We buy teaching equipment by public tender for the schools of our region. Pupils aged 9 to 14 need a small two-wheeled robot car that they program through a plug-in controller card.

1. Quantity: 5,000 cars a year, each with its card. Price aim: €35 a car, delivered.
2. Size: at most 140 mm long, 120 mm wide and 80 mm high, so that a class set fits our storage boxes. Mass: at most 170 g.
3. It turns on the spot inside a 160 mm circle, because our mazes are that narrow.
4. Top speed is 0.25 to 0.35 m/s. It climbs a 10° ramp with 50 g of add-ons aboard and crosses taped mat edges 1 mm high.
5. It bears a child's hand leaning on the deck with 50 N.
6. The supply is rechargeable, 3.7 V nominal, and lasts a 45-minute lesson. One switch stops the drives. The battery can be reached only with a tool; EN IEC 62115 applies.
7. The card pulls out by hand and has the micro:bit edge pattern (40 positions at 1.27 mm, 1.6 mm thick), because schools own accessories for it. It has two buttons and a 5 × 5 colour display, the grid our lessons use, readable from ahead of the car.
8. The car detects a dark line on the floor, measures each wheel's travel in steps of 15 mm or finer, obeys a 38 kHz infrared remote, makes sounds, and shows a team colour to every side.
9. Add-ons: at least four M3 threads for a cover on pillars, a 2.54 mm pitch socket at the front for a distance sensor, and 5 V for four micro servos at 0.25 A each.
10. A school technician replaces tyres, battery, motors or card with one cross-head screwdriver and no soldering. Tenders must list these spares.

**Design reasoning**

**What the brief fixes**

The car weighs about 141 g, or 191 g with add-ons. On the ramp it needs 0.191 × 9.81 × sin 10° = 0.33 N. With 10% of its weight added for drag, that is 0.51 N, or 5.5 mN·m a wheel on a 21.5 mm radius. The hand is the hard case. Beside one wheel, at x = 33.3, that wheel takes 50 × 77.7 / 88.8 = 44 N. Over the nose, the front support takes nearly all 50 N.

**Turning inside the maze**

1. *Two driven wheels and a free nose support.* Steered front wheels can't turn the car on the spot. Two wheels driven apart can, and they need no steering gear.
2. *A round nose.* The nose lies 72.4 mm ahead of the axle. With square corners on a 97.7 mm deck it would sweep a 175 mm circle. An arc of R50.5 brings this down to 145 mm.
3. *Wheels in bays.* Wheels outside a full-width deck would make the car about 139 mm wide. Bays cut into the deck bring it to 107.8 mm over the tyres, with 1.6 mm between tyre and board.

**One board as frame and wiring**

4. *The circuit board is the chassis.* A moulded shell with a board inside is the alternative. Sensors at the nose, lights all round and a switch at the rear need a board of nearly full size anyway, so the shell would add a large mould and assembly work. The price aim decides for the bare board.
5. *FR4, 1.6 mm.* With 50 N at mid-deck, each wheel gives 25 N at 44.4 mm. Counting only the strip between the bays, 45.9 mm without the lead window, the board then sees 1,110 / 19.6 = 57 MPa, far below the 345 MPa or so that FR4 stands in bending.
6. *Six tinned brass M3 bosses*, soldered in by reflow, take the cover's pillars. They stand near the rim, and their spigots reach on below the board as feet. Without feet, a hand behind the axle would tip the car by 18°, onto the board's bare edge. The two at the tail, 7.9 mm above the floor, land at 11°, just after the 10° that entering the ramp needs. The front four end 4 mm above the floor, as the ramp's crest rises 2 mm between wheels and ball there. With 50 N on one foot, its solder sees 50 / (π × 4.1 × 1.6) = 2.4 MPa, against about 30 for tin solder. With 50 N at mid-tail, the board spans 72 mm between two feet; counting only the 39.5 mm behind the lead window, it sees 900 / 16.9 = 53 MPa.

**Speed and torque in 24 mm of motor**

7. *Gearmotor and tyre.* An N20 gearmotor with 100:1 spur gears turns at 133 rpm. A 43 mm tyre gives 0.30 m/s; a 60 mm tyre would give 0.42 m/s, which is too fast. Rated torque is 15 mN·m against the 5.5 needed. The bridge limits current to 0.32 A and so torque to 30 mN·m, which spares the gears.
8. *The gearbox reaches into the wheel.* A 14 mm wide tongue of the board carries it there, so the tyre's middle is only 5.45 mm from the middle of the shaft's bush. At 44 N the D-section, 3.9 mm from the load, sees 44 × 3.9 / 2.0 = 86 MPa, which is easy for steel, as even mild steel yields at 235. The bush is only 1.5 mm long; if it alone resists the tipping, its edges see about 44 × 5.45 / 1.125 + 44 / 4.5 = 223 MPa. Soft brass yields at about 125, so it is the weakest link: a gearmotor with a longer bush must be chosen, unless the supplier shows a hard enough alloy.
9. *An ABS saddle holds each motor down.* The wheel's push tries to tip it off the board, which loads each of its two M2 screws with about 102 N. Tightened to 0.05 N·m, a screw clamps with at most 0.05 / (0.2 × 0.002) = 125 N, less what the drag of its lock nut takes. ABS creeps, so lock nuts keep the screws from turning loose. Drag and creep may leave less than 102 N, so the bracket's foot must reach farther behind its screws; how far has to be worked out before release.
10. *Twelve teeth on the hub* pass a reflective sensor under the tongue, 2.8 mm from its face: π × 43 / 12 = 11.3 mm a pulse.

**Keeping the nose down and rolling**

11. *A 10 mm steel ball.* A skid drags, and a swivel castor kicks sideways on reversing. An acetal seat takes the ball's load straight into the board, so the nylon cup only guides and retains. The cup's lip is 2.9 mm above the floor, the lowest fixed point. A hand ahead of the ball would tip the car forward by about 37°, onto the cup. A rib on the cup, 3.2 mm above the floor and reaching almost to the nose's edge, stops it at 16° and bears straight on the board; at the ramp's foot it clears the slope by 1.2 mm. If only the front 3 mm of its 1.6 mm wide end carry the 50 N, they see 50 / (1.6 × 3) = 10 MPa, which is easy for nylon, as it bears about 40 even when moist.
12. *The cell lies under the deck, ahead of the axle.* The cell (18 g at 23.7 mm) and the card (about 10 g at 38.6 mm) alone put the centre of mass 6 mm ahead of the axle. Behind the axle, the cell would cancel the card.

**A display that faces the class**

13. *The card stands upright across the nose.* Lying flat it would show its 25 LEDs to the ceiling and cover the deck. Upright, its top edge is 70.6 mm above the floor. Its socket grips 5.7 mm of the edge.

**Current from one small cell**

14. *A 900 mAh pouch of 34 × 43 × 6 mm* allows a mean of 0.9 / 0.75 = 1.2 A over a lesson. All loads at once take 3.7 A, under the cell's 4.5 A. The 4 A fuse isn't shown to hold: it carries less when warm, and the 5 V converter draws more as the cell empties, so fuse and plug have to be sized for both. Two leads a pole share that current at the plug, and a fifth serves the thermistor.
15. *The switch's own contact feeds the motors and the 5 V converter*, so switching off stops the drives whatever the program does. The 5 V rail gives 1.1 A, enough for four moving servos. Their plugs go on a header of 4 × 3 pins behind the left motor, and a USB-C socket beside the switch charges the cell.
16. *A screwed tray shuts the cell in*, and a foam pad holds it still.

Leads are few: two from each motor to a plug at mid-deck, and five from the cell up through a window to a socket at the rear.

**Making**

- Boards: etched, routed, placed and reflowed. The board's outline and holes cost no tool, so bays, tongues and peg holes come with the routing.
- Hubs, brackets and tray: injection moulded ABS, with main walls of 1.3 to 2.5 mm and drafted sides. Brackets and hubs run at 10,000 a year, which carries their moulds.
- Cup in nylon, seat in acetal: injection moulded.
- Tyres: natural rubber, pressed in two tread halves round a core.
- Bosses: turned, tapped and tinned. Pad: die cut from foam tape.
- Bought: gearmotors, ball, cell, card and charging sockets, servo header, switch, sensors, LEDs, plugs and screws.

**Assembly**

1. Reflow the boards, the chassis's underside with the wheel sensors first; then solder the switch, sockets, servo header and line sensors.
2. Press the nuts into each bracket, put the motor in from below, set both on the deck and drive the screws from underneath. Plug in the motors.
3. Drop the ball into its cup, lay the seat on it, and screw the cup under the nose from above.
4. Stretch the tyres on the hubs and push the wheels on.
5. Stick on the pad, lay the cell in its tray, pass the plug through the window, drive three screws from above and plug in.
6. Push in the card.

For service, a motor comes out after its plug and wheel are pulled off and two screws are undone; the tray can stay on.

**Check against the brief**

- Price: not costed; parts, moulds, labour and delivery have to be quoted for 5,000 a year. The board as frame, the stock gearmotor and one tapping screw for both cup and tray serve it.
- Size: met, 123 × 108 × 71 mm including the switch knob. Mass: met, 141.1 g by design.
- Turning circle: met, 145 mm.
- Speed: 0.30 m/s at 3.7 V, but 0.34 at a full cell's 4.2 V. The motors' spread may pass 0.35, so the drive's pulse width must be capped and the speed tested. Ramp: torque met; grip, and whether the nose stays down with 50 g aboard, are to be tested. Mat edge: cleared by 1.9 mm; the ball's climb is to be tested.
- 50 N hand: inside the triangle of wheels and ball, board and shaft hold by calculation; the screws' clamp and the gearbox bush need the changes named above, and are then to be tested. Outside that triangle the car tips by 10° to 16° and then stands on its feet or the nose's rib, which hold by calculation. Missed only for a push centred on the rim's outermost 8 mm, beyond the feet, where the car still tips; a hand laid 16 mm or more onto the deck pushes farther in. This stays open: the feet must move outward, or the buyer be asked whether the rim may be left out.
- Supply: 3.7 V and drive switch met. The 45 minutes are to be tested; with every load at its limit the cell lasts about 15. If a lesson's mean passes 1.2 A, the lights must be dimmed or the cell enlarged. Tool access is met; the cell's safety in a fall is missed, and EN IEC 62115 is to be tested.
- Card: edge pattern and buttons met, display met with no distance sensor fitted; the pull by hand is to be tested.
- Sensing: wheel steps are 11.3 mm by the hub's teeth, to be tested with their sensors. Line sensors, infrared receiver, buzzer and ten rim lights are provided; their ranges are to be tested.
- Add-ons: six M3 threads and the front socket met. Servo power is to be tested; the 5 V supply is sized for moving servos, not four stalled ones. The header has pins for all four.
- Repair: met, given spare motors and cells with plugs fitted (the wheels' pull-off force is to be tested); these, tyres and cards go on the list of spares.

Accepted weak spots: there is no shell, so card and parts are open to knocks, and no fall is claimed. For the cell that won't do, as pupils will knock the car off desks and a crushed lithium cell can catch fire: before release the tray must be strengthened until drop tests from desk height leave it shut and the cell undented, which may cost grams and ground clearance. Its floor, walls and screws have to be worked out for the 0.141 × 9.81 × 0.75 = 1.0 J that the car brings down from a 0.75 m desk, and for more with add-ons. The model doesn't have this stronger tray yet. The servo header's bare pins stand 8.5 mm above the deck, higher than the switch near them, and can prick a leaning hand: before release they must get a push-on cap for when no servo is plugged in. The model doesn't have this cap yet either. Only the bracket keeps dust from the gears. The wheel sensors share the buttons' lines, so the buttons can't be read while a program counts travel. That isn't settled: the sensors need lines of their own, unless the buyer, still to be asked, can do without. A tall distance sensor hides the lower LEDs; the buyer is to be asked whether the display may be partly covered while one is fitted. Whether the nose stays down on a full-speed reversal with 50 g aboard is to be tested; if it lifts there or on the ramp, the motors' power must rise more gently and the add-ons sit farther forward.

design.py (build123d, millimetres) builds the pieces and their assembly, and ends with product, the parts list, where each made piece names the folder of its shop programs. Its other words: bodies: what moves as one, the first standing still; joins: how the copies of a body hold; joints: a tree, each at 0 in the pose drawn; holds_by: the pair that keeps a setting, or hand, or load; flexible: thin and springy; stops: copies that meet at the end of a range; couples: gears, screws, belts and cables; rolls: how it runs on the floor; cables: drawn only; order: each copy with the way it comes from, and how far; show: about six seconds of the product at work; comes_out: pulls right out; along: threaded on before the wire is fixed; carries: the load of its use; yearly: how many are made in a year; spec: the ratings, loads, sizes and flows of such a product; drives: what moves each axis. Part 1 of 2:

FILE: design.py
"""Two-wheeled classroom robot car: a circuit board as chassis, two gearmotors, a nose ball and a plug-in controller card.

The axle lies at y = 0, the nose points to -y, and the car's left wheel is at +x.
"""

from math import acos, cos, radians, sin, sqrt, tan

from build123d import *


ON = (Align.CENTER, Align.CENTER, Align.MIN)
UNDER = (Align.CENTER, Align.CENTER, Align.MAX)
DRAFT = 1
LEAN = tan(radians(DRAFT))

# Tyre
TYRE_R, TYRE_W = 21.5, 19
WHEEL_X = 44.4
CROWN_DROP, SHOULDER_W, SIDE_R, SIDE_DROP, MOUTH_R = 0.4, 2.6, 19.3, 0.5, 15.2
GROOVES, GROOVE_W, GROOVE_R, WAVE = 18, 2.6, 19.8, 1.1
BRIDGE_W, BRIDGE_R = 1, 21.2
CASING_R, BEAD_Z, KEYS, KEY_W = 16.6, 6.2, 6, 4.2  # the hollow, and the ribs between the hub's lugs
STRETCH = 0.4  # beads and seat are moulded so much under the hub's radius

# Hub
HUB_R, HUB_BAND, RIM_R, RIM_BORE_R = 17.5, 8.2, 13.25, 10.8  # band and lugs
HUB_FACE, HUB_DISH, HUB_TEETH_END, HUB_WEB, FLANGE_T = 8, 1.2, -7.3, 2.2, 1.2
LUGS, LUG_W, LUG_END_R, TOOTH_W = 12, 3.4, 15.6, 3  # the teeth pass the speed sensor
NAVE_D, NAVE_END, NAVE_SLIT, SHAFT_GRIP = 6.4, -3, 1.2, 0.01
CRUSH_W, CRUSH_L, SHAFT_CRUSH = 0.5, 3, 0.2  # a rib that flattens on the shaft's end, so the wheel goes on and off with about 45 N

# N20 gearmotor, along its own z from the can's front face
MOTOR_X = 30
MOTOR_W, MOTOR_H, MOTOR_L, CAN_WALL, CAP_T = 12, 10, 15, 0.4, 1
TAB_PITCH, TAB_L = 8, 2.4
GEARBOX_L, SHAFT_D, SHAFT_FLAT, SHAFT_L, BUSH_D = 9, 3, 2.5, 10, 4
PLATES = [(0, 0.7), (3.7, 0.6), (8.2, 0.8)]  # start and thickness
POST_AT, POST_D, FACE_HOLES = (4.1, -3.1), 2.2, 9
MODULE, PINION_TEETH, WHEEL_TEETH, SHIFT = 0.14, 12, 38, 0.3  # four equal stages give 100.6 : 1
STAGE = WHEEL_TEETH / PINION_TEETH
CENTRES, PIN_ANGLE, PIN_D, PLAY = MODULE * (PINION_TEETH + WHEEL_TEETH) / 2, 35, 0.7, 0.04
PIN_AT = (CENTRES * cos(radians(PIN_ANGLE)), CENTRES * sin(radians(PIN_ANGLE)))
CLUSTER_FACES, CLUSTER_L, CLUSTER_Z = (0.7, 0.8, 0.9), 2.8, (0.8, 2.6, 4.4)  # the faces widen with the torque
ROTOR_D, ROTOR_SHAFT_D, STACK_Z, STACK_L = 8, 1, -9.5, 6.5

# Chassis board
PCB_T = 1.6
DECK = TYRE_R - MOTOR_H / 2
BELLY = DECK - PCB_T
BOARD_W, BOARD_L, NOSE_Y, NOSE_R = 97.7, 120.9, -72.4, 50.5
NOSE_CENTRE, TAIL_Y = NOSE_Y + NOSE_R, NOSE_Y + BOARD_L
TAIL_R = 20  # rear corners
BAY_X, BAY_L, BAY_R = 33.3, 51.4, 2
TONGUE_X, TONGUE_W = 41.2, 14  # carries gearbox and speed sensor into the hub
WINDOW_AT, WINDOW = (-6, 6.2), (13, 5.5)  # passes the cell's plug
FRONT_BOSS_AT = [(s * x, y) for x, y in ((25.8, -57.8), (39.4, -44.7)) for s in (1, -1)]
TAIL_BOSS_AT = [(s * 36, 40.5) for s in (1, -1)]
FRONT_FOOT, TAIL_FOOT = 4, 7.9  # the bosses' spigots end so far above the floor; the tail's let the car enter a 10 degree ramp
BOSS_D, BOSS_H, SPIGOT_D, BOSS_TAPPED, BOSS_HOLE, BOSS_THREAD = 5.5, 3, 4.1, 1.5, 4.2, 3  # tapped so far below the shoulder, bored clear from there
BOSS_EDGE, BOSS_SINK = 0.2, 0.1
PITCH = 2.54
SPARE_AT, SPARE_HOLE = [(s * (16.9 + i * PITCH), -48.9 + j * PITCH / 2) for s in (1, -1) for j in (1, -1) for i in (-1, 0, 1)], 0.7
LEAD_HOLE = 0.8
PEG_D, PEG_L, PEG_HOLE, LEAD_IN = 1.5, 1.3, 1.6, 0.3  # pegs locate the brackets and the cell's tray in the board

# Motor bracket, about the middle of its two screws
BRACKET_X, BRACKET_BACK, BRACKET_L, BRACKET_W, BRACKET_H, BRACKET_LIP = 25.3, 4.9, 20.2, 14.8, 11.7, 1
SHUT_OFF = 3  # degrees that the saddle's ends lean, where the mould's halves shut across the channel
SCREW_PITCH, SCREW_HOLE, EAR_R, EAR_H, EAR_BLEND = 19, 2.4, 3.9, 4, 0.8
NUT_AF, NUT_POCKET, NUT_SEAT, NUT_GRIP = 4, 4.1, 1.8, 0.1  # three ribs in its pocket hold each nut captive
MOTOR_PLAY, ROOF_PLAY, PLATE_PLAY, PEG_PITCH = 0.1, 0.05, 0.2, 24.4
# Four pips flatten on the motor at about 15 N each and take up its tolerance; under a blow the whole roof bears
PIP_R, PIP_TIP, PIP_CRUSH, CAN_PIPS, PLATE_PIPS = 0.4, 0.1, 0.15, 5.6, 9
SCREW_AT = [(s * BRACKET_X, t * SCREW_PITCH / 2) for s in (1, -1) for t in (-1, 1)]
BRACKET_PEG_AT = [(s * BRACKET_X, t * PEG_PITCH / 2) for s in (1, -1) for t in (-1, 1)]

# Nose support
CASTER_Y, CASTER_PITCH, CASTER_HOLE = -59.4, 15, 2.4
CUP_R, CUP_END = 7.2, 3.6
CHIN_W, CHIN_L, CHIN_END = 2, 12, 3.2  # a rib that catches the nose when a hand leans ahead of the ball
BALL_D, BALL_PLAY, CUP_LIP = 10, 0.15, 0.7
CUP_EAR_R, CUP_EAR_H, CUP_PILOT, SEAT_WALL = 2.5, 7, 1.7, 1.4
SEAT_D = 8.8  # the ball centres the seat by its dish, so its rim and its gate's vestige stand clear of the cup

# Controller card, about the middle of its lower edge
CARD_W, CARD_H, CARD_R, CARD_Y, CARD_Z = 50, 50, 2, -38.6, 20.6
EDGE_W, EDGE_H, FINGERS, FINGER_PITCH, BEVEL, BEVEL_ANGLE = 51.6, 5, 40, 1.27, 1.1, 20  # micro:bit edge connector
FINGER_X = [(i - (FINGERS - 1) / 2) * FINGER_PITCH for i in range(FINGERS)]
RING_X, RING_Y, RING_D = [n * FINGER_PITCH for n in (-17, -9, 0, 9, 17)], 7.6, 3.8
MATRIX_Y, MATRIX_PITCH, LED_W, LED_H = 28.6, 6.6, 5, 1.6
MATRIX_AT = [(i * MATRIX_PITCH, MATRIX_Y - j * MATRIX_PITCH) for j in range(-2, 3) for i in range(-2, 3)]
LED_LEG = (2.4, 1.6)
BUTTON_AT = [(s * 20.3, MATRIX_Y) for s in (-1, 1)]
BUTTON_W, BUTTON_H, BUTTON_LID, PLUNGER_D, PLUNGER_TOP, BUTTON_TRAVEL = 6, 3.2, 0.3, 3.4, 5, 0.25
BUTTON_LEG, STUD_PITCH = (2.2, 4.5), 4.4

# Parts soldered to the chassis
SOCKET_L, SOCKET_W, SOCKET_H, SOCKET_PLAY = 55.4, 5.6, 9.8, 0.2
CONTACT_W, CONTACT_T, CONTACT_BACK, CONTACT_TAIL = 0.5, 0.25, 2, 5.6
HEADER_Y, HEADER_H, HEADER_TAIL = -52.4, 8.4, 4.4
SWITCH_AT, SWITCH_L, SWITCH_W, SWITCH_H, SWITCH_SHEET = (1.2, 43.2), 13, 6.6, 7.8, 0.4
SWITCH_PITCH, SWITCH_PIN_Y, SWITCH_HOLE, SWITCH_TRAVEL, KNOB_W, KNOB_L = 4.7, -6, 1.4, 4, 4, 4
LINE_AT, LINE_BODY, LINE_LEADS = [(s * 11.8, -65.1) for s in (1, -1)], (4.9, 6.4, 6.5), (2.4, PITCH)
RIM_LED, RIM_INSET = (4, 1.7, 2), 2.9
NOSE_LED_ANGLES = (68, 27)
TAIL_LED_ANGLES = (98, 132, 166)
EMITTER_AT, RECEIVER_AT, RECEIVER = (-2.9, -68), (3.4, -69), (4.4, 2.2, 2.6)
BUZZER_AT, BUZZER_W, BUZZER_H = (-34.5, -38), 7.5, 2.5
CHARGER_AT, CHARGER = (18, TAIL_Y), (8.9, 7.3, 3.2)
SERVO_AT, SERVO_PIN, SERVO_PIN_H = (18, 31), 0.6, 8.5
WHEEL_SENSOR_X, WHEEL_SENSOR = 38.7, (3.4, 2.7, 1.5)  # under the tongue, over the hub's teeth
MOTOR_PORT_X, MOTOR_PORT, MOTOR_PORT_PITCH = 6.6, (4.3, 3.2, 4.4), 1.25
CELL_PORT_AT, CELL_PORT, CELL_PORT_PITCH = (-20.7, 40.6), (11.9, 4.5, 6), 2  # JST PH
CELL_LEADS = ("black", "black", "yellow", "red", "red")  # two contacts a pole, and the thermistor between them
PORT_WALL, PLUG_PROUD = 0.5, 2

# Cell and its tray
CELL, CELL_Y = (34, 43, 6), -23.7
TAPE, TAPE_Y, TAPE_R = (22, 40, 2), -21.2, 2  # reaches past the cell's end, between it and the motor sockets' pins
CELL_GAP, CELL_PLAY = 1.4, 0.4  # the foam pad is squeezed to the gap, and leaves the cell room to swell
TRAY_WALL, TRAY_RIB, TRAY_RIB_L, TRAY_EAR_R, TRAY_EAR_H, TRAY_PILOT = 1.6, 1, 6, 2.5, 7, 1.7
TRAY_W, TRAY_DEPTH = CELL[0] + 2 * CELL_PLAY, CELL[2] + CELL_GAP
TRAY_FRONT, TRAY_BACK = CELL_Y - CELL[1] / 2 - CELL_PLAY, WINDOW_AT[1] + WINDOW[1] / 2 + CELL_PLAY
TRAY_SCREW_AT = [(20.5, -29.4), (-20.5, -29.4), (-8, 12.6)]
TRAY_PEG_AT = [(s * (TRAY_W + TRAY_WALL) / 2, 0) for s in (1, -1)]


def rim_leds():
    """Place and heading of the ten rim LEDs, in the order of their data line; heading 0 looks ahead."""
    def on_arc(x, y, radius, angle):
        return x + (radius - RIM_INSET) * sin(radians(angle)), y - (radius - RIM_INSET) * cos(radians(angle)), angle
    left = [on_arc(0, NOSE_CENTRE, NOSE_R, a) for a in reversed(NOSE_LED_ANGLES)]
    left += [on_arc(BOARD_W / 2 - TAIL_R, TAIL_Y - TAIL_R, TAIL_R, a) for a in TAIL_LED_ANGLES]
    return left + [(-x, y, -a) for x, y, a in reversed(left)]


def gear_outline(teeth, shift, start):
    """An involute spur gear with a tooth at the angle start."""
    pitch_r = MODULE * teeth / 2
    base_r = pitch_r * cos(radians(20))
    root_r, tip_r = pitch_r + MODULE * (shift - 1.25), pitch_r + MODULE * (shift + 1)

    def involute(r):
        a = acos(min(base_r / r, 1))
        return tan(a) - a

    def flank(side):
        halves = [(r, (1.5 + 2 * shift * tan(radians(20))) / teeth + involute(pitch_r) - involute(r)) for r in (root_r, (root_r + tip_r) / 2, tip_r)]
        return [(r * cos(a), side * r * sin(a)) for r, a in halves]

    with BuildSketch() as tooth:
        with BuildLine():
            ThreePointArc(*flank(1))
            ThreePointArc(*flank(-1))
            Line(flank(1)[2], flank(-1)[2])
            Polyline(flank(1)[0], (root_r - MODULE, 0), flank(-1)[0])
        make_face()
    with BuildSketch() as outline:
        Circle(root_r + 0.01)
        with PolarLocations(0, teeth, start_angle=start):
            add(tooth.sketch)
    return outline.sketch


def flatted(d, across):
    """A circle with two flats: the section of the motor's can."""
    with BuildSketch() as outline:
        Circle(d / 2)
        Rectangle(d + 1, across, mode=Mode.INTERSECT)
    return outline.sketch


def d_section(d, across):
    """A circle with one flat, toward +y."""
    with BuildSketch() as outline:
        Circle(d / 2)
        with Locations((0, across - d / 2)):
            Rectangle(d, d, align=(Align.CENTER, Align.MIN), mode=Mode.SUBTRACT)
    return outline.sketch


def locating_peg():
    with BuildPart() as peg:
        Cylinder(PEG_D / 2, PEG_L, align=ON)
        chamfer(peg.edges().group_by(Axis.Z)[-1], LEAD_IN)
    return peg.part


# ---------------------------------------------------------------- boards

def chassis_outline():
    with BuildSketch() as outline:
        with Locations((0, NOSE_CENTRE)):
            Circle(NOSE_R)
            Rectangle(BOARD_W, NOSE_R * 2, mode=Mode.INTERSECT)
            Rectangle(BOARD_W, TAIL_Y - NOSE_CENTRE, align=(Align.CENTER, Align.MIN))
        fillet(outline.vertices().group_by(Axis.Y)[-1], TAIL_R)
        with Locations((BAY_X + BOARD_W / 2, 0), (-BAY_X - BOARD_W / 2, 0)):
            Rectangle(BOARD_W, BAY_L, mode=Mode.SUBTRACT)
        Rectangle(2 * TONGUE_X, TONGUE_W)
        fillet([v for v in outline.vertices() if abs(abs(v.Y) - BAY_L / 2) < 0.01], BAY_R)
        fillet([v for v in outline.vertices() if abs(abs(v.Y) - TONGUE_W / 2) < 0.01], 1)
        with Locations(WINDOW_AT):
            RectangleRounded(*WINDOW, 1.5, mode=Mode.SUBTRACT)
    return outline.sketch


def make_chassis_board():
    with BuildPart() as board:
        extrude(chassis_outline(), PCB_T)
        with Locations(*FRONT_BOSS_AT, *TAIL_BOSS_AT):
            Hole(BOSS_HOLE / 2)
        with Locations(*SCREW_AT, *TRAY_SCREW_AT):
            Hole(SCREW_HOLE / 2)
        with Locations(*BRACKET_PEG_AT, *TRAY_PEG_AT):
            Hole(PEG_HOLE / 2)
        with Locations((0, CASTER_Y)), GridLocations(CASTER_PITCH, 0, 2, 1):
            Hole(CASTER_HOLE / 2)
        with Locations(*SPARE_AT):
            Hole(SPARE_HOLE / 2)
        with Locations(*LINE_AT), GridLocations(*LINE_LEADS, 2, 2):
            Hole(LEAD_HOLE / 2)
        with GridLocations(2 * MOTOR_PORT_X, MOTOR_PORT_PITCH, 2, 2):
            Hole(LEAD_HOLE / 2 - 0.1)
        with Locations(SERVO_AT), GridLocations(PITCH, PITCH, 4, 3):
            Hole(LEAD_HOLE / 2 + 0.1)
        with Locations(CELL_PORT_AT), GridLocations(CELL_PORT_PITCH, 0, len(CELL_LEADS), 1):
            Hole(LEAD_HOLE / 2)
        with Locations((SWITCH_AT[0], SWITCH_AT[1] + SWITCH_PIN_Y)), GridLocations(SWITCH_PITCH, 0, 3, 1):
            Hole(SWITCH_HOLE / 2)
        with Locations(SWITCH_AT), GridLocations(SWITCH_L - SWITCH_SHEET, 0, 2, 1):
            Hole(SWITCH_HOLE / 2)
    return board.part


def card_outline():
    with BuildSketch() as outline:
        Rectangle(CARD_W, CARD_H, align=(Align.CENTER, Align.MIN))
        fillet(outline.vertices().group_by(Axis.Y)[-1], CARD_R)
        Polygon((-EDGE_W / 2, 0), (EDGE_W / 2, 0), (EDGE_W / 2, EDGE_H), (CARD_W / 2, EDGE_H + 0.6),
                (-CARD_W / 2, EDGE_H + 0.6), (-EDGE_W / 2, EDGE_H), align=None)
    return outline.sketch


def make_controller_card():
    rise = BEVEL * tan(radians(BEVEL_ANGLE))
    with BuildPart() as card:
        extrude(card_outline(), PCB_T)
        with Locations(*[(x, RING_Y) for x in RING_X]):
            Hole(RING_D / 2)
        with BuildSketch(Plane.YZ):
            Polygon((0, 0), (BEVEL, 0), (0, rise), align=None)
            Polygon((0, PCB_T), (0, PCB_T - rise), (BEVEL, PCB_T), align=None)
        extrude(amount=EDGE_W, both=True, mode=Mode.SUBTRACT)
    return card.part


def make_boss(foot):
    """Solder-in M3 boss for the cover's pillars; its shoulder is at z = 0, and its spigot is a foot that ends so far above the floor."""
    with BuildPart() as boss:
        Cylinder(BOSS_D / 2, BOSS_H, align=ON)
        Cylinder(SPIGOT_D / 2, DECK - foot, align=UNDER)
        chamfer(boss.edges().group_by(Axis.Z)[-1] + boss.edges().group_by(Axis.Z)[0], BOSS_EDGE)
        Hole(BOSS_THREAD / 2)
        chamfer([e for e in boss.edges().filter_by(GeomType.CIRCLE) if e.radius < BOSS_THREAD / 2 + 0.01], BOSS_SINK)
    return boss.part


# ---------------------------------------------------------------- wheel

def make_hub():
    """About the middle of the band, with the outer face toward +z."""
    band, flange, middle = HUB_BAND / 2, FLANGE_T / 2, HUB_FACE - HUB_DISH
    floor, bore_end = middle - HUB_WEB, MOTOR_X + GEARBOX_L + SHAFT_L - WHEEL_X
    with BuildPart() as hub:
        with BuildSketch(Plane.XZ) as section:
            Polygon((0, NAVE_END), (NAVE_D / 2, NAVE_END), (NAVE_D / 2 + (floor - NAVE_END) * LEAN, floor),
                    (RIM_BORE_R - (floor + band) * LEAN, floor + HUB_DISH), (RIM_BORE_R, -band), (RIM_R - band * LEAN, -band), (RIM_R, -flange),
                    (HUB_R, -flange), (HUB_R, flange), (RIM_R, flange), (RIM_R - HUB_FACE * LEAN, HUB_FACE), (RIM_BORE_R + 0.5, HUB_FACE),
                    (NAVE_D / 2, middle), (0, middle), align=None)
            fillet([v for v in section.vertices() if v.X > 1 and v.Y > floor - 0.01 or abs(v.X - RIM_R) < 0.001], 0.6)
        revolve(axis=Axis.Z)
        for side in (1, -1):
            with BuildPart(mode=Mode.PRIVATE) as lug:
                for z, reach, width in ((flange, HUB_R - 0.1, LUG_W), (band, LUG_END_R, LUG_W - 0.2)):
                    with BuildSketch(Plane.XY.offset(side * z)) as outline:
                        with Locations((RIM_R - 1, 0)):
                            Rectangle(reach - RIM_R + 1, width, align=(Align.MIN, Align.CENTER))
                        fillet(outline.vertices().group_by(Axis.X)[-1], 1.3)
                loft()
            with PolarLocations(0, LUGS, start_angle=180 / LUGS if side > 0 else 0):
                add(lug.part)
        with BuildSketch(Plane.XY.offset(-band)):
            with PolarLocations((RIM_R + RIM_BORE_R) / 2 - 0.05, LUGS):
                Rectangle(RIM_R - RIM_BORE_R - 0.3, TOOTH_W)
        extrude(amount=HUB_TEETH_END + band, taper=2 * DRAFT)
        # D-bore for the N20's 3 mm shaft, with a crush rib at the far end of its flat, a lead-in, and a slit along all of it that lets the nave spring
        with BuildSketch(Plane.XY.offset(NAVE_END)):
            add(d_section(SHAFT_D - SHAFT_GRIP, SHAFT_FLAT - SHAFT_GRIP))
        extrude(amount=bore_end - NAVE_END, mode=Mode.SUBTRACT)
        with BuildSketch(Plane.XY.offset(bore_end)):
            with Locations((0, SHAFT_FLAT - (SHAFT_D + SHAFT_GRIP) / 2)):
                Polygon((-CRUSH_W / 2, 0), (0, SHAFT_GRIP - SHAFT_CRUSH), (CRUSH_W / 2, 0), align=None)
        extrude(amount=-CRUSH_L)
        with Locations((0, 0, NAVE_END)):
            Cone(SHAFT_D / 2 + 0.3, 0.9, 0.9, align=ON, mode=Mode.SUBTRACT)
        with BuildSketch(Plane.XY.offset(NAVE_END)):
            Rectangle(NAVE_SLIT, NAVE_D, align=(Align.CENTER, Align.MAX))
        extrude(amount=bore_end - NAVE_END, taper=DRAFT / 2, mode=Mode.SUBTRACT)
    return hub.part


def make_tyre():
    half, flange = TYRE_W / 2, FLANGE_T / 2
    shoulder, side_wall = (TYRE_R - CROWN_DROP, half - SHOULDER_W), (SIDE_R, half - SIDE_DROP)
    with BuildPart() as tyre:
        with BuildSketch(Plane.XZ) as section:
            with BuildLine():
                crown = ThreePointArc((shoulder[0], -shoulder[1]), (TYRE_R, 0), shoulder)
                TangentArc(crown @ 1, side_wall, tangent=crown % 1)
                TangentArc(crown @ 0, (side_wall[0], -side_wall[1]), tangent=-(crown % 0))
                inside = [side_wall, (MOUTH_R, half), (RIM_R - STRETCH, HUB_FACE), (RIM_R - STRETCH, BEAD_Z), (CASING_R, BEAD_Z), (HUB_R - STRETCH, flange + 0.2)]
                Polyline(*inside, *[(r, -z) for r, z in reversed(inside)])
            make_face()
            fillet([v for v in section.vertices() if abs(v.X - MOUTH_R) < 0.01], 1)
        revolve(axis=Axis.Z)
        # Wavy cross grooves, each bridged on the centre line
        with BuildPart(mode=Mode.PRIVATE) as groove:
            with BuildSketch(Plane((-GROOVE_R + 1, 0, 0), x_dir=(0, 0, 1), z_dir=(-1, 0, 0))):
                with BuildLine():
                    for y in (GROOVE_W / 2, -GROOVE_W / 2):
                        for s in (1, -1):
                            ThreePointArc((0, y), (s * half / 2, y - s * WAVE), (s * (half + 0.5), y + s * WAVE / 4))
                    for s in (1, -1):
                        Line(*[(s * (half + 0.5), y + s * WAVE / 4) for y in (GROOVE_W / 2, -GROOVE_W / 2)])
                make_face()
            extrude(amount=TYRE_R - GROOVE_R + 2)
            Cylinder(GROOVE_R, 2 * TYRE_W, mode=Mode.SUBTRACT)
            Cylinder(BRIDGE_R, BRIDGE_W, mode=Mode.SUBTRACT)
        with PolarLocations(0, GROOVES, start_angle=180 / GROOVES):
            add(groove.part, mode=Mode.SUBTRACT)
        # Ribs that key into the gaps between the hub's lugs
        for side in (1, -1):
            with BuildSketch(Plane.XY.offset(side * (flange + 0.2))):
                with PolarLocations(RIM_R + 1.5, KEYS, start_angle=0 if side > 0 else 180 / LUGS):
                    Rectangle(HUB_R - RIM_R - 1, KEY_W, align=(Align.MIN, Align.CENTER))
            extrude(amount=side * (BEAD_Z - flange))
    return tyre.part


# ---------------------------------------------------------------- gearmotor, bought as a unit

def make_motor_can():
    with BuildPart() as can:
        extrude(flatted(MOTOR_W, MOTOR_H), CAP_T - MOTOR_L)
        fillet(can.edges().group_by(Axis.Z)[-1], 0.4)
        with BuildSketch(Plane.XY.offset(-0.5)):
            add(flatted(MOTOR_W - 2 * CAN_WALL, MOTOR_H - 2 * CAN_WALL))
        extrude(amount=-MOTOR_L, mode=Mode.SUBTRACT)
        Cylinder(BUSH_D / 2, PLATES[0][1], align=ON)
        Hole((ROTOR_SHAFT_D + PLAY) / 2)
        # Dents that hold the magnets, and notches that clock the brush cap
        with Locations((0, 0, -9)), GridLocations(4.4, MOTOR_H, 2, 2):
            Box(0.6, 0.3, 4, mode=Mode.SUBTRACT)
        with Locations((0, MOTOR_H / 2, CAP_T - MOTOR_L)):
            Box(1.6, 2, 1.2, align=ON, mode=Mode.SUBTRACT)
        with Locations((0, 0, CAP_T - MOTOR_L)):
            Box(2 * MOTOR_W, 2, 1.2, align=ON, mode=Mode.SUBTRACT)
    return can.part


def make_brush_cap():
    with BuildPart() as cap:
        with BuildSketch(Plane.XY.offset(-MOTOR_L)):
            add(flatted(MOTOR_W, MOTOR_H))
        extrude(amount=CAP_T)
        with BuildSketch(Plane.XY.offset(CAP_T - MOTOR_L)):
            add(flatted(MOTOR_W - 2 * CAN_WALL, MOTOR_H - 2 * CAN_WALL))
            with Locations((0, MOTOR_H / 2)):
                Rectangle(1.6, 1, align=(Align.CENTER, Align.MAX))
            add(flatted(MOTOR_W, 2))
            add(flatted(MOTOR_W - 2.4, MOTOR_H - 2.4), mode=Mode.SUBTRACT)
        extrude(amount=1.2)
        with Locations((0, 0, -MOTOR_L)):
            Cylinder(2.5, 1.2, align=UNDER)
        Hole((ROTOR_SHAFT_D + PLAY) / 2)
        with Locations((0, 0, -MOTOR_L)), GridLocations(TAB_PITCH, 0, 2, 1):
            Box(0.3, 1.2, CAP_T, align=ON, mode=Mode.SUBTRACT)
    return cap.part


def make_motor_tab():
    """Solder tab, with the brush that reaches in toward the commutator."""
    with BuildPart() as tab:
        with BuildSketch(Plane.YZ):
            with Locations((0, -MOTOR_L - TAB_L + 0.6)):
                Circle(0.6)
                Rectangle(1.2, TAB_L + CAP_T + 0.9, align=(Align.CENTER, Align.MIN))
                Circle(0.3, mode=Mode.SUBTRACT)
        extrude(amount=0.15, both=True)
        with Locations((0, 0, CAP_T - MOTOR_L + 1.3)):
            Box(TAB_PITCH / 2 - 1.1, 0.6, 0.2, align=(Align.MAX, Align.CENTER, Align.MIN))
    return tab.part


def make_motor_magnet():
    with BuildPart() as magnet:
        with BuildSketch(Plane.XY.offset(STACK_Z - 1)):
            Circle(MOTOR_W / 2 - CAN_WALL)
            Circle(ROTOR_D / 2 + 0.2, mode=Mode.SUBTRACT)
            Rectangle(MOTOR_W, 7, align=(Align.MIN, Align.CENTER), mode=Mode.INTERSECT)
        extrude(amount=STACK_L + 2)
    return magnet.part


def make_motor_rotor():
    """Shaft with three-pole stack, commutator, thrust collar and pinion."""
    with BuildPart() as rotor:
        with BuildSketch(Plane.XY.offset(STACK_Z)):
            Circle(ROTOR_D / 2)
            Circle(ROTOR_D / 2 - 0.6, mode=Mode.SUBTRACT)
            with PolarLocations(ROTOR_D / 2, 3, start_angle=60):
                Rectangle(2, 1.2, mode=Mode.SUBTRACT)
            with PolarLocations(0, 3):
                Rectangle(ROTOR_D / 2 - 0.4, 1.2, align=(Align.MIN, Align.CENTER))
            Circle(1.1)
        extrude(amount=STACK_L)
        with Locations((0, 0, -MOTOR_L - 1)):
            Cylinder(ROTOR_SHAFT_D / 2, MOTOR_L + 1 + CLUSTER_Z[1] - 0.1, align=ON)
        with Locations((0, 0, CAP_T - MOTOR_L + 0.1)):
            Cylinder(1.1, 2.6, align=ON)
        with Locations((0, 0, -0.6)):
            Cylinder(1, 1, align=UNDER)
        with BuildSketch(Plane.XY.offset(CLUSTER_Z[0])):
            add(gear_outline(PINION_TEETH, SHIFT, PIN_ANGLE))
        extrude(amount=1.2)
    return rotor.part


def make_rotor_coil():
    with BuildPart() as coil:
        with BuildSketch(Plane.YZ.offset(1.3)):
            with Locations((0, STACK_Z + STACK_L / 2)):
                RectangleRounded(3.2, STACK_L + 2, 1)
                Rectangle(1.2, STACK_L, mode=Mode.SUBTRACT)
        extrude(amount=1.6)
    return coil.part


def make_gearbox_frame():
    """Three plates on two posts, the pin of the first and third cluster, and the output bush."""
    with BuildPart() as frame:
        for z, thickness in PLATES:
            with BuildSketch(Plane.XY.offset(z)):
                RectangleRounded(MOTOR_W, MOTOR_H, 0.6)
                if z == 0:
                    Circle(BUSH_D / 2, mode=Mode.SUBTRACT)
            extrude(amount=thickness)
        with Locations(POST_AT, (-POST_AT[0], -POST_AT[1])):
            Cylinder(POST_D / 2, GEARBOX_L, align=ON)
        with Locations(PIN_AT):
            Cylinder(PIN_D / 2, GEARBOX_L, align=ON)
        with Locations((*PIN_AT, CLUSTER_Z[2] + CLUSTER_L + 0.1)):
            Cylinder(0.65, 1, align=ON)
        with Locations((0, 0, GEARBOX_L)):
            Cylinder(BUSH_D / 2, 0.7, align=ON)
        with Locations((0, 0, PLATES[1][0])):
            Cylinder(1.2, PLATES[1][1], align=ON, mode=Mode.SUBTRACT)
        with Locations((0, 0, PLATES[2][0])):
            Cylinder((SHAFT_D + PLAY) / 2, 2, align=ON, mode=Mode.SUBTRACT)
            with GridLocations(FACE_HOLES, 0, 2, 1):
                Cylinder(0.8, 2, align=ON, mode=Mode.SUBTRACT)
    return frame.part


def make_cluster_gear(stage):
    with BuildPart() as gear:
        extrude(gear_outline(WHEEL_TEETH, -SHIFT, PIN_ANGLE + 180 / WHEEL_TEETH), CLUSTER_FACES[stage])
        extrude(gear_outline(PINION_TEETH, SHIFT, PIN_ANGLE), CLUSTER_L)
        Hole((PIN_D + PLAY) / 2)
    return gear.part


def make_output_shaft():
    """D-shaft with its gear and retaining ring; the second cluster runs on its tail."""
    gear_z = CLUSTER_Z[1] + CLUSTER_L + 0.1
    with BuildPart() as shaft:
        with BuildSketch(Plane.XY.offset(gear_z)):
            add(gear_outline(WHEEL_TEETH, -SHIFT, PIN_ANGLE + 180 / WHEEL_TEETH))
        extrude(amount=1.6)
        with Locations((0, 0, CLUSTER_Z[1])):
            Cylinder(PIN_D / 2, CLUSTER_L + 1, align=ON)
        with Locations((0, 0, gear_z)):
            Cylinder(BUSH_D / 2, PLATES[2][0] - gear_z - 0.05, align=ON)
            Cylinder(SHAFT_D / 2, GEARBOX_L + SHAFT_L - gear_z, align=ON)
        chamfer(shaft.edges().group_by(Axis.Z)[-1], 0.3)
        with Locations((0, 0, GEARBOX_L + 0.75)):
            Cylinder(BUSH_D / 2 - 0.1, 0.3, align=ON)
        with Locations((0, SHAFT_FLAT - SHAFT_D / 2, GEARBOX_L + 1.5)):
            Box(SHAFT_D, SHAFT_D, SHAFT_L, align=(Align.CENTER, Align.MIN, Align.MIN), mode=Mode.SUBTRACT)
    return shaft.part


def bracket_side(height):
    """The saddle seen from its side, from its feet up to that height."""
    with BuildSketch(Plane.XZ) as outline:
        with Locations((-BRACKET_BACK, 0)):
            Trapezoid(BRACKET_L, height, 90 - SHUT_OFF, align=(Align.MIN, Align.MIN))
    return outline.sketch


def make_motor_bracket():
    """A saddle over the gearmotor; the shaft points to +x. Its feet seat on the board, and its screws are tightened to 0.05 N m."""
    face, roof = MOTOR_X + GEARBOX_L - BRACKET_X, MOTOR_H + ROOF_PLAY
    with BuildPart() as bracket:
        with BuildSketch():
            with Locations((-BRACKET_BACK, 0)):
                Rectangle(BRACKET_L, BRACKET_W, align=(Align.MIN, Align.CENTER))
        extrude(amount=BRACKET_H, taper=DRAFT / 2)
        extrude(bracket_side(BRACKET_H), BRACKET_W, both=True, mode=Mode.INTERSECT)
        fillet(bracket.edges().group_by(Axis.Z)[-1].filter_by(Axis.X), 0.9)
        with BuildSketch():
            SlotCenterToCenter(SCREW_PITCH, 2 * EAR_R, rotation=90)
        extrude(amount=EAR_H, taper=DRAFT)
        fillet([e for e in bracket.edges().filter_by_position(Axis.Z, EAR_H - 0.01, EAR_H + 0.01) if abs(e.center().Y) > BRACKET_W / 2 + 0.1], 0.6)
        with BuildSketch(Plane.YZ):
            with Locations((0, EAR_H)):
                Rectangle(BRACKET_W + 1.4 * EAR_BLEND, 2 * EAR_BLEND)
            with Locations((0, EAR_H + EAR_BLEND - 0.02)), GridLocations(BRACKET_W + 2 * EAR_BLEND - 0.12, 0, 2, 1):
                Circle(EAR_BLEND, mode=Mode.SUBTRACT)
        extrude(amount=EAR_R - 0.7, both=True)
        # The motor's channel, flared at its mouth; a rib and a lip on each wall catch the gearbox's front plate
        for flare, height, taper in ((0, roof, DRAFT / 2), (LEAD_IN, 3 * LEAD_IN, 20)):
            with BuildSketch():
                Rectangle(3 * BRACKET_L, MOTOR_W + 2 * (MOTOR_PLAY + flare))
                for x, rib in ((face - PLATES[2][1] - PLATE_PLAY - BRACKET_LIP, BRACKET_LIP), (face + PLATE_PLAY, 2 * BRACKET_LIP)):
                    with Locations((x + flare, 0)), GridLocations(0, MOTOR_W + 0.8 + 2 * flare, 1, 2):
                        Rectangle(rib - 2 * flare, 2, align=(Align.MIN, Align.CENTER), mode=Mode.SUBTRACT)
            extrude(amount=height, taper=taper, mode=Mode.SUBTRACT)
        for x, pitch in ((0, CAN_PIPS), (face - PLATES[2][1] / 2, PLATE_PIPS)):
            with Locations((x, 0, roof)), GridLocations(0, pitch, 1, 2):
                Cone(PIP_TIP, PIP_R, ROOF_PLAY + PIP_CRUSH, align=UNDER)
        # Nut pockets, with a lead-in on the sides away from the wall
        with BuildPart(mode=Mode.PRIVATE) as pocket:
            with BuildSketch(Plane.XY.offset(EAR_H - LEAD_IN)):
                RegularPolygon(NUT_POCKET / 2, 6, major_radius=False)
            extrude(amount=LEAD_IN + EAR_BLEND, taper=-20)
            split(bisect_by=Plane.XZ.offset(NUT_POCKET / 2), keep=Keep.BOTTOM)
            with BuildSketch(Plane.XY.offset(NUT_SEAT)):
                RegularPolygon(NUT_POCKET / 2, 6, major_radius=False)
                with PolarLocations(NUT_AF / 2 - NUT_GRIP + 0.3, 3, start_angle=30):
                    Circle(0.3, mode=Mode.SUBTRACT)
            extrude(amount=EAR_H - LEAD_IN - NUT_SEAT)
        with PolarLocations(SCREW_PITCH / 2, 2, start_angle=90), Locations(Rot(0, 0, -90)):
            add(pocket.part, mode=Mode.SUBTRACT)
        with GridLocations(0, SCREW_PITCH, 1, 2):
            Hole(SCREW_HOLE / 2)
        with GridLocations(0, PEG_PITCH, 1, 2):
            add(locating_peg(), rotation=(180, 0, 0))
    return bracket.part


# ---------------------------------------------------------------- nose support

def make_ball_cup():
    """About the ball's centre. The ball goes in from above and stays behind the lip."""
    top, end, room = BELLY - BALL_D / 2, CUP_END - BALL_D / 2, BALL_D / 2 + BALL_PLAY
    with BuildPart() as cup:
        with BuildSketch(Plane.XY.offset(top)):
            Circle(CUP_R)
        extrude(amount=end - top, taper=DRAFT)
        fillet(cup.edges().group_by(Axis.Z)[0], 0.8)
        with BuildSketch(Plane.XY.offset(top)):
            SlotCenterToCenter(CASTER_PITCH, 2 * CUP_EAR_R)
        extrude(amount=-CUP_EAR_H, taper=DRAFT)
        fillet(cup.edges(Select.NEW).filter_by_position(Axis.Z, end, top - 0.1), 0.6)
        with BuildSketch(Plane.XY.offset(top)):
            Rectangle(CHIN_W, CHIN_L, align=(Align.CENTER, Align.MAX))
        extrude(amount=CHIN_END - BALL_D / 2 - top, taper=DRAFT)
        with Locations((0, 0, end)):
            Cone(room + 0.1, room + 0.1 + CUP_LIP, CUP_LIP, align=UNDER)
        with BuildSketch(Plane.XZ):
            with BuildLine():
                lip = (sqrt(room ** 2 - (end - CUP_LIP) ** 2), end - CUP_LIP)
                RadiusArc(lip, (room, 0), -room)
                Polyline((room, 0), (room + top * LEAN / 2, top - 0.3), (room + 0.25, top), (0, top), (0, lip[1]), lip)
            make_face()
        revolve(axis=Axis.Z, mode=Mode.SUBTRACT)
        with GridLocations(CASTER_PITCH, 0, 2, 1):
            with Locations((0, 0, top)):
                Cylinder(CUP_PILOT / 2, CUP_EAR_H, align=UNDER, mode=Mode.SUBTRACT)
    return cup.part


def make_ball_seat():
    """A hollow plug between ball and board that takes the nose's weight. Its dish is flatter than the ball and bears at the pole only."""
    top, ball, outside = BELLY - BALL_D / 2, BALL_D / 2, SEAT_D / 2
    dish, mouth, inside = ball + 2 * BALL_PLAY, outside - 1, outside - SEAT_WALL
    centre, shell = ball - dish, dish + SEAT_WALL
    end = centre + sqrt(dish ** 2 - mouth ** 2)
    with BuildPart() as seat:
        with BuildSketch(Plane.XZ):
            with BuildLine():
                valley = (inside - 0.1, centre + sqrt(shell ** 2 - (inside - 0.1) ** 2))
                RadiusArc((0, ball), (mouth, end), dish)
                Polyline((mouth, end), (outside - (top - end) * LEAN, end), (outside, top), (inside, top), valley)
                RadiusArc(valley, (0, ball + SEAT_WALL), -shell)
                Line((0, ball + SEAT_WALL), (0, ball))
            make_face()
        revolve(axis=Axis.Z)
    return seat.part


def make_ball():
    with BuildPart() as ball:
        Sphere(BALL_D / 2)
    return ball.part


# ---------------------------------------------------------------- cell tray

def make_cell_tray():
    """Shuts the cell and its leads in under the board; its rim is at z = 0."""
    middle, length = (TRAY_FRONT + TRAY_BACK) / 2, TRAY_BACK - TRAY_FRONT
    (side_x, side_y), _, (rear_x, rear_y) = TRAY_SCREW_AT
    with BuildPart() as tray:
        with BuildSketch():
            with Locations((0, middle)):
                RectangleRounded(TRAY_W + 2 * TRAY_WALL, length + 2 * TRAY_WALL, TRAY_WALL + 0.8)
        extrude(amount=-TRAY_DEPTH - TRAY_WALL, taper=DRAFT)
        fillet(tray.edges().group_by(Axis.Z)[0], TRAY_WALL)
        with BuildSketch():
            with Locations((0, side_y)):
                SlotCenterToCenter(2 * side_x, 2 * TRAY_EAR_R)
            with Locations((rear_x, TRAY_BACK)):
                SlotCenterToCenter(2 * (rear_y - TRAY_BACK), 2 * TRAY_EAR_R, rotation=90)
        extrude(amount=-TRAY_EAR_H, taper=DRAFT)
        # Two ribs stop the cell short of the room for its leads
        with BuildSketch() as room:
            with Locations((0, middle)):
                Rectangle(TRAY_W, length)
            with Locations((0, 2 * CELL_Y - TRAY_FRONT + TRAY_RIB / 2)), GridLocations(TRAY_W, 0, 2, 1):
                Rectangle(2 * TRAY_RIB_L, TRAY_RIB, mode=Mode.SUBTRACT)
            fillet([v for v in room.vertices() if abs(v.X) > TRAY_W / 2 - 0.01], 0.8)
        extrude(amount=-TRAY_DEPTH, taper=DRAFT / 2, mode=Mode.SUBTRACT)
        fillet(tray.edges().filter_by_position(Axis.Z, -TRAY_DEPTH - 0.01, -TRAY_DEPTH + 0.01), CELL_PLAY)
        with Locations(*TRAY_SCREW_AT):
            CounterSinkHole(TRAY_PILOT / 2, TRAY_PILOT / 2 + LEAD_IN, TRAY_EAR_H, 90)
        with Locations(*TRAY_PEG_AT):
            add(locating_peg())
    return tray.part


# ---------------------------------------------------------------- bought parts on the chassis

def make_card_socket():
    """Upright socket for the micro:bit edge connector."""
    floor = CARD_Z - DECK
    with BuildPart() as socket:
        with BuildSketch():
            RectangleRounded(SOCKET_L, SOCKET_W, 0.7)
        extrude(amount=SOCKET_H)
        with Locations((0, 0, floor)):
            Box(EDGE_W + SOCKET_PLAY, PCB_T + SOCKET_PLAY, SOCKET_H, align=ON, mode=Mode.SUBTRACT)
        chamfer(socket.faces().sort_by(Axis.Z)[-1].inner_wires()[0].edges(), 0.4)
        with Locations((0, 0, SOCKET_H)), GridLocations(SOCKET_L, 0, 2, 1):
            Box(1.2, SOCKET_W, 1.2, rotation=(0, 45, 0), mode=Mode.SUBTRACT)
        with BuildSketch(Plane.YZ.offset(-CONTACT_W / 2), mode=Mode.PRIVATE) as chamber:
            Polygon((PCB_T / 2 - 0.2, 0), (SOCKET_W, 0), (SOCKET_W, CONTACT_T), (CONTACT_BACK, CONTACT_T),
                    (CONTACT_BACK, SOCKET_H - 1), (PCB_T / 2 - 0.2, SOCKET_H - 1), align=None)
        pocket = extrude(chamber.sketch, CONTACT_W, dir=(1, 0, 0), mode=Mode.PRIVATE)
        with Locations(*[Pos(x, 0) * Rot(0, 0, a) for x in FINGER_X for a in (0, 180)]):
            add(pocket, mode=Mode.SUBTRACT)
    return socket.part


def make_socket_contact():
    """A spring finger, drawn free: the card presses its nose back by 0.15."""
    back, nose = CONTACT_BACK, PCB_T / 2 - 0.15
    with BuildPart() as contact:
        with BuildSketch(Plane.YZ):
            Polygon((back - CONTACT_T, 0), (CONTACT_TAIL, 0), (CONTACT_TAIL, CONTACT_T), (back, CONTACT_T), (back, 3), (nose + CONTACT_T, 7.2),
                    (1.5, 8.3), (1.5 - CONTACT_T, 8.3), (nose, 7.2), (back - CONTACT_T, 3), align=None)
        extrude(amount=CONTACT_W / 2, both=True)
    return contact.part


def make_nose_header():
    """2 x 4 female header at 2.54: ranger in front, I2C behind."""
    with BuildPart() as header:
        Box(4 * PITCH + 0.3, 2 * PITCH, HEADER_H, align=ON)
        with GridLocations(PITCH, PITCH, 4, 2):
            Box(1, 1, HEADER_H, align=ON, mode=Mode.SUBTRACT)
        chamfer([e for w in header.faces().sort_by(Axis.Z)[-1].inner_wires() for e in w.edges()], 0.25)
        with GridLocations(PITCH, 0, 4, 1):
            Box(0.7, 3 * PITCH, CONTACT_T, align=ON, mode=Mode.SUBTRACT)
        with GridLocations(PITCH, 2 * PITCH, 3, 2):
            Box(0.3, 0.3, HEADER_H, align=ON, mode=Mode.SUBTRACT)
    return header.part


def make_header_contact():
    wall = PITCH / 2 + 0.5
    with BuildPart() as contact:
        with BuildSketch(Plane.YZ):
            Polygon((wall - CONTACT_T, 0), (HEADER_TAIL, 0), (HEADER_TAIL, CONTACT_T), (wall, CONTACT_T),
                    (wall, HEADER_H - 2), (wall - CONTACT_T, HEADER_H - 2), align=None)
        extrude(amount=0.35, both=True)
    return contact.part


def make_switch_frame():
    """Steel frame of the right-angle slide switch; the knob looks to +y."""
    with BuildPart() as frame:
        Box(SWITCH_L, SWITCH_W, SWITCH_H, align=ON)
        fillet(frame.edges().group_by(Axis.Z)[-1].filter_by(Axis.Y), 0.5)
        with Locations((0, -SWITCH_SHEET, 0)):
            Box(SWITCH_L - 2 * SWITCH_SHEET, SWITCH_W, SWITCH_H - SWITCH_SHEET, align=ON, mode=Mode.SUBTRACT)
        with Locations((0, SWITCH_W / 2, SWITCH_H - 0.5)):
            Box(KNOB_W + SWITCH_TRAVEL, 2, KNOB_W + 0.1, align=UNDER, mode=Mode.SUBTRACT)
        with Locations((0, -SWITCH_W / 2, SWITCH_H)):
            Box(2, 3, 2 * SWITCH_SHEET, mode=Mode.SUBTRACT)
        with Locations((0, 0, SWITCH_H)), GridLocations(0.6 * SWITCH_L, 0, 2, 1):
            Box(2.4, 1.4, 2 * SWITCH_SHEET, mode=Mode.SUBTRACT)
        with GridLocations(SWITCH_L - SWITCH_SHEET, 0, 2, 1):
            Box(SWITCH_SHEET, 1.1, PCB_T + 1, align=UNDER)
    return frame.part


def make_switch_base():
    with BuildPart() as base:
        with Locations((0, -SWITCH_SHEET / 2, 0)):
            Box(SWITCH_L - 2 * SWITCH_SHEET, SWITCH_W - SWITCH_SHEET, SWITCH_H - SWITCH_SHEET, align=ON)
        with Locations((0, SWITCH_W / 2, SWITCH_H - 0.5)):
            Box(KNOB_W + SWITCH_TRAVEL + 2, SWITCH_W, KNOB_W + 0.1, align=UNDER, mode=Mode.SUBTRACT)
    return base.part


def make_switch_knob():
    with BuildPart() as knob:
        with Locations((0, 0.05, SWITCH_H - 0.55)):
            Box(KNOB_W + 2, SWITCH_W / 2 - SWITCH_SHEET - 0.1, KNOB_W, align=(Align.CENTER, Align.MIN, Align.MAX))
            Box(KNOB_W, SWITCH_W / 2 + KNOB_L, KNOB_W, align=(Align.CENTER, Align.MIN, Align.MAX))
        chamfer(knob.edges().group_by(Axis.Y)[-1], 0.3)
    return knob.part


def make_switch_pin():
    with BuildPart() as pin:
        with BuildLine(Plane.YZ) as path:
            FilletPolyline((-SWITCH_W / 2, 4), (SWITCH_PIN_Y, 4), (SWITCH_PIN_Y, -PCB_T - 1), radius=1.5)
        with BuildSketch(Plane(path.line @ 0, z_dir=path.line % 0)):
            Circle(0.55)
        sweep()
    return pin.part


def make_line_sensor():
    """Emitter and phototransistor in one housing, hanging from z = 0."""
    with BuildPart() as sensor:
        Box(*LINE_BODY, align=UNDER)
        with Locations((0, 0, -LINE_BODY[2])), GridLocations(0, LINE_BODY[1] / 2 - 0.1, 1, 2):
            Cylinder(1.3, 1.4, align=ON, mode=Mode.SUBTRACT)
            with Locations((0, 0, 1.4)):
                Sphere(1.15)
    return sensor.part


def make_sensor_lead():
    with BuildPart() as lead:
        Box(0.5, 0.5, PCB_T + 0.7, align=ON)
    return lead.part


def make_rim_led():
    """Side-looking colour LED; its window looks to -y."""
    with BuildPart() as led:
        Box(*RIM_LED, align=ON)
        chamfer(led.edges().group_by(Axis.Z)[-1].filter_by(Axis.Y), 0.2)
        with BuildSketch(Plane.XZ.offset(RIM_LED[1] / 2)):
            with Locations((0, RIM_LED[2] / 2)):
                RectangleRounded(RIM_LED[0] - 0.8, RIM_LED[2] - 0.7, 0.4)
        extrude(amount=-0.3, taper=20, mode=Mode.SUBTRACT)
    return led.part


def make_infrared_emitter():
    with BuildPart() as emitter:
        Box(3.2, 1.4, 2.2, align=ON)
        with Locations((0, -0.7, 1.1)):
            Sphere(0.95, rotation=(0, 0, 90))
    return emitter.part


def make_infrared_receiver():
    with BuildPart() as receiver:
        Box(*RECEIVER, align=ON)
        with Locations((0, -RECEIVER[1] / 2, RECEIVER[2] / 2)):
            Sphere(1.2, rotation=(0, 0, 90))
        with Locations((0, RECEIVER[1] / 2, 0)), GridLocations(FINGER_PITCH, 0, 4, 1):
            Box(0.4, 1.2, CONTACT_T, align=(Align.CENTER, Align.MIN, Align.MIN))
    return receiver.part


def make_receiver_shield():
    with BuildPart() as shield:
        with Locations((0, -RECEIVER[1] / 4, 0)):
            Box(RECEIVER[0] + 0.4, RECEIVER[1] / 2, RECEIVER[2] + 0.2, align=ON)
        Box(*RECEIVER, align=ON, mode=Mode.SUBTRACT)
    return shield.part


def make_buzzer():
    with BuildPart() as buzzer:
        Box(BUZZER_W, BUZZER_W, BUZZER_H, align=ON)
        chamfer(buzzer.edges().filter_by(Axis.Z), 1.3)
        with Locations((0, -BUZZER_W / 2, 1.3)):
            Box(3, 3, 0.8, mode=Mode.SUBTRACT)
    return buzzer.part


def make_charging_socket():
    """USB-C socket; its mouth is at y = 0 and looks to +y."""
    width, length, height = CHARGER
    with BuildPart() as socket:
        with BuildSketch(Plane.XZ):
            with Locations((0, height / 2)):
                RectangleRounded(width, height, 1.5)
        extrude(amount=length)
        with BuildSketch(Plane.XZ):
            with Locations((0, height / 2)):
                RectangleRounded(width - 0.6, height - 0.6, 1.2)
                Rectangle(6.7, 0.7, mode=Mode.SUBTRACT)
        extrude(amount=length - 1, mode=Mode.SUBTRACT)
    return socket.part


def make_servo_header():
    """Base of the pin header that takes four servo plugs side by side."""
    with BuildPart() as header:
        Box(4 * PITCH, 3 * PITCH, PITCH, align=ON)
        with GridLocations(PITCH, PITCH, 4, 3):
            Box(SERVO_PIN, SERVO_PIN, PITCH, align=ON, mode=Mode.SUBTRACT)
    return header.part


def make_servo_pin():
    with BuildPart() as pin:
        with Locations((0, 0, -PCB_T - 1)):
            Box(SERVO_PIN, SERVO_PIN, PCB_T + 1 + SERVO_PIN_H, align=ON)
    return pin.part


def make_wheel_sensor():
    """Reflective sensor for the hub's teeth, hanging from z = 0."""
    with BuildPart() as sensor:
        Box(*WHEEL_SENSOR, align=UNDER)
        with Locations((0, 0, -WHEEL_SENSOR[2])), GridLocations(1.7, 0, 2, 1):
            Box(1.1, 1.7, 0.3, align=ON, mode=Mode.SUBTRACT)
    return sensor.part


def make_port(size, pitch, pins):
    """Upright socket with a key slot toward -y."""
    length, width, height = size
    with BuildPart() as port:
        Box(*size, align=ON)
        with Locations((0, 0, 1)):
            Box(length - 2 * PORT_WALL, width - 2 * PORT_WALL, height, align=ON, mode=Mode.SUBTRACT)
        with Locations((0, -width / 2, 2)):
            Box((pins - 1) * pitch, width, height, align=ON, mode=Mode.SUBTRACT)
        with Locations((0, 0, -PCB_T - 1)), GridLocations(pitch, 0, pins, 1):
            Cylinder(pitch / 8, PCB_T + height, align=ON)
    return port.part


def make_plug(size, pitch, pins):
    """The plug of that socket, as it sits in it."""
    length, width, height = size
    with BuildPart() as plug:
        with Locations((0, 0, 1)):
            Box(length - 2 * PORT_WALL + 0.04, width - 2 * PORT_WALL + 0.04, height + PLUG_PROUD - 1, align=ON)
        with Locations((0, 0, height + PLUG_PROUD)):
            Box(length, width - 2 * PORT_WALL + 0.04, 0.8, align=UNDER)
        with Locations((0, -width / 2, 2.2)):
            Box((pins - 1) * pitch - 0.1, 1, height - 2, align=(Align.CENTER, Align.MIN, Align.MIN))
        with GridLocations(pitch, 0, pins, 1):
            Hole(pitch / 8)
            with Locations((0, 0, height + PLUG_PROUD)):
                Cylinder(0.4 * pitch, PLUG_PROUD, align=UNDER, mode=Mode.SUBTRACT)
    return plug.part


def make_cell():
    """Pouch cell, hanging from z = 0; its protection board lies under the step at +y."""
    with BuildPart() as cell:
        Box(*CELL, align=UNDER)
        with Locations((0, CELL[1] / 2, -CELL[2])):
            Box(CELL[0], 8, 2, align=ON, mode=Mode.SUBTRACT)
        fillet(cell.edges().filter_by(Axis.Y), 1)
    return cell.part


def make_tape_pad():
    """Foam that sticks to the board only and presses the cell into its tray; drawn free."""
    with BuildPart() as pad:
        with BuildSketch():
            RectangleRounded(*TAPE[:2], TAPE_R)
        extrude(amount=TAPE[2])
    return pad.part


# ---------------------------------------------------------------- bought parts on the card

def make_matrix_led():
    with BuildPart() as led:
        Box(LED_W, LED_W, LED_H, align=ON)
        chamfer(led.edges().group_by(Axis.Z)[-1], 0.15)
        with Locations((0, 0, LED_H)):
            Cone(1.7, 2, 0.4, align=UNDER, mode=Mode.SUBTRACT)
        with Locations((0.6, 0, LED_H - 0.4)):
            Box(0.7, 1, 0.15, align=ON)
        with Locations((LED_W / 2, -LED_W / 2, LED_H)):
            Box(1.2, 1.2, 0.6, rotation=(0, 0, 45), mode=Mode.SUBTRACT)
        with GridLocations(2 * LED_LEG[0], 2 * LED_LEG[1], 2, 2):
            Box(0.6, 0.9, 0.9, align=ON)
    return led.part


def make_button_base():
    with BuildPart() as base:
        with BuildSketch():
            RectangleRounded(BUTTON_W, BUTTON_W, 0.3)
        extrude(amount=BUTTON_H)
        with Locations((0, 0, BUTTON_H)):
            Cylinder(PLUNGER_D / 2 + 0.45, 1 + BUTTON_TRAVEL, align=UNDER, mode=Mode.SUBTRACT)
            with GridLocations(STUD_PITCH, STUD_PITCH, 2, 2):
                Cylinder(0.55, BUTTON_LID + 0.3, align=ON)
    return base.part


def make_button_lid():
    with BuildPart() as lid:
        with BuildSketch(Plane.XY.offset(BUTTON_H)):
            RectangleRounded(BUTTON_W, BUTTON_W, 0.3)
            Circle(PLUNGER_D / 2 + 0.05, mode=Mode.SUBTRACT)
            with GridLocations(STUD_PITCH, STUD_PITCH, 2, 2):
                Circle(0.55, mode=Mode.SUBTRACT)
        extrude(amount=BUTTON_LID)
    return lid.part


def make_button_plunger():
    with BuildPart() as plunger:
        with Locations((0, 0, BUTTON_H - 1)):
            Cylinder(PLUNGER_D / 2 + 0.4, 1, align=ON)
            Cylinder(PLUNGER_D / 2, PLUNGER_TOP - BUTTON_H + 1, align=ON)
        fillet(plunger.edges().group_by(Axis.Z)[-1], 0.3)
    return plunger.part


def make_button_leg():
    wall = BUTTON_W / 2
    with BuildPart() as leg:
        with BuildSketch(Plane.YZ):
            Polygon((wall + 0.3, 0), (BUTTON_LEG[1], 0), (BUTTON_LEG[1], 0.3), (wall + 0.6, 0.3), (wall + 0.6, 1.3),
                    (wall, 1.3), (wall, 1), (wall + 0.3, 1), align=None)
        extrude(amount=0.4, both=True)
    return leg.part

# ---------------------------------------------------------------- fasteners

def make_pan_screw(d, length, head_d, head_h, point):
    with BuildPart() as screw:
        Cylinder(head_d / 2, head_h, align=ON)
        fillet(screw.edges().group_by(Axis.Z)[-1], 0.55 * head_h)
        Cylinder(d / 2, length - point, align=UNDER)
        with Locations((0, 0, -length)):
            Cone(max(d / 2 - point, 0.2), d / 2, point, align=ON)
        with BuildSketch(Plane.XY.offset(head_h)):
            Rectangle(2.2, 0.55)
            Rectangle(0.55, 2.2)
        extrude(amount=-0.9, taper=10, mode=Mode.SUBTRACT)
    return screw.part


def make_nut():
    """M2 lock nut with a nylon ring."""
    with BuildPart() as nut:
        with BuildSketch():
            RegularPolygon(NUT_AF / 2, 6, major_radius=False)
        extrude(amount=1.6)
        with Locations((0, 0, 1.6)):
            Cone(1.9, 1.6, 0.6, align=ON)
        Hole(1)
    return nut.part


if __name__ == "__main__":
    deck = Pos(0, 0, DECK)
    sides = [Rot(0, 0, 0), Rot(0, 0, 180)]
    motors = [s * Plane((MOTOR_X, 0, TYRE_R), x_dir=(0, 1, 0), z_dir=(1, 0, 0)).location for s in sides]
    wheels = [m * Pos(0, 0, WHEEL_X - MOTOR_X) for m in motors]
    ports = [s * deck * Pos(MOTOR_PORT_X, 0) * Rot(0, 0, -90) for s in sides]
    card_back = Pos(0, CARD_Y + PCB_T / 2, CARD_Z) * Rot(90, 0, 0)
    card_face = card_back * Pos(0, 0, PCB_T)
    buttons = [card_face * Pos(*at) for at in BUTTON_AT]
    switch, caster = deck * Pos(*SWITCH_AT), Pos(0, CASTER_Y, BALL_D / 2)
    sensors = [Pos(*at, BELLY) for at in LINE_AT]

    front_boss, tail_boss, servo_pin, wheel_sensor = make_boss(FRONT_FOOT), make_boss(TAIL_FOOT), make_servo_pin(), make_wheel_sensor()
    hub, tyre, bracket = make_hub(), make_tyre(), make_motor_bracket()
    can, cap, tab, magnet, rotor, coil = make_motor_can(), make_brush_cap(), make_motor_tab(), make_motor_magnet(), make_motor_rotor(), make_rotor_coil()
    frame, clusters, shaft = make_gearbox_frame(), [make_cluster_gear(stage) for stage in range(3)], make_output_shaft()
    contact, header_contact, switch_pin = make_socket_contact(), make_header_contact(), make_switch_pin()
    line_sensor, sensor_lead, rim_led, matrix_led = make_line_sensor(), make_sensor_lead(), make_rim_led(), make_matrix_led()
    motor_port, motor_plug = make_port(MOTOR_PORT, MOTOR_PORT_PITCH, 2), make_plug(MOTOR_PORT, MOTOR_PORT_PITCH, 2)
    button_base, button_lid, plunger, button_leg = make_button_base(), make_button_lid(), make_button_plunger(), make_button_leg()
    bracket_screw, tapping_screw, nut = make_pan_screw(2, 10, 4, 1.6, 0.25), make_pan_screw(2.2, 8, 4.2, 1.8, 1.7), make_nut()

    assembly = Compound(children=[
        Pos(0, 0, BELLY) * make_chassis_board(),  # Chassis board-1
        *[deck * Pos(*at) * front_boss for at in FRONT_BOSS_AT],  # Front boss
        *[deck * Pos(*at) * tail_boss for at in TAIL_BOSS_AT],  # Tail boss
        deck * Pos(0, CARD_Y) * make_card_socket(),  # Card socket-1
        *[deck * Pos(x, CARD_Y) * s * contact for s in reversed(sides) for x in FINGER_X],  # Socket contact
        deck * Pos(0, HEADER_Y) * make_nose_header(),  # Nose header-1
        *[deck * Pos(0, HEADER_Y) * s * at * header_contact for s in sides for at in GridLocations(PITCH, 0, 4, 1)],  # Header contact
        switch * make_switch_frame(),  # Switch frame-1
        switch * make_switch_base(),  # Switch base-1
        switch * Pos(SWITCH_TRAVEL / 2, 0) * make_switch_knob(),  # Switch knob-1
        *[switch * at * switch_pin for at in GridLocations(SWITCH_PITCH, 0, 3, 1)],  # Switch pin
        *[s * line_sensor for s in sensors],  # Line sensor
        *[s * at * sensor_lead for s in sensors for at in GridLocations(*LINE_LEADS, 2, 2)],  # Sensor lead
        *[deck * Pos(x, y) * Rot(0, 0, a) * rim_led for x, y, a in rim_leds()],  # Rim LED
        deck * Pos(*EMITTER_AT) * make_infrared_emitter(),  # Infrared emitter-1
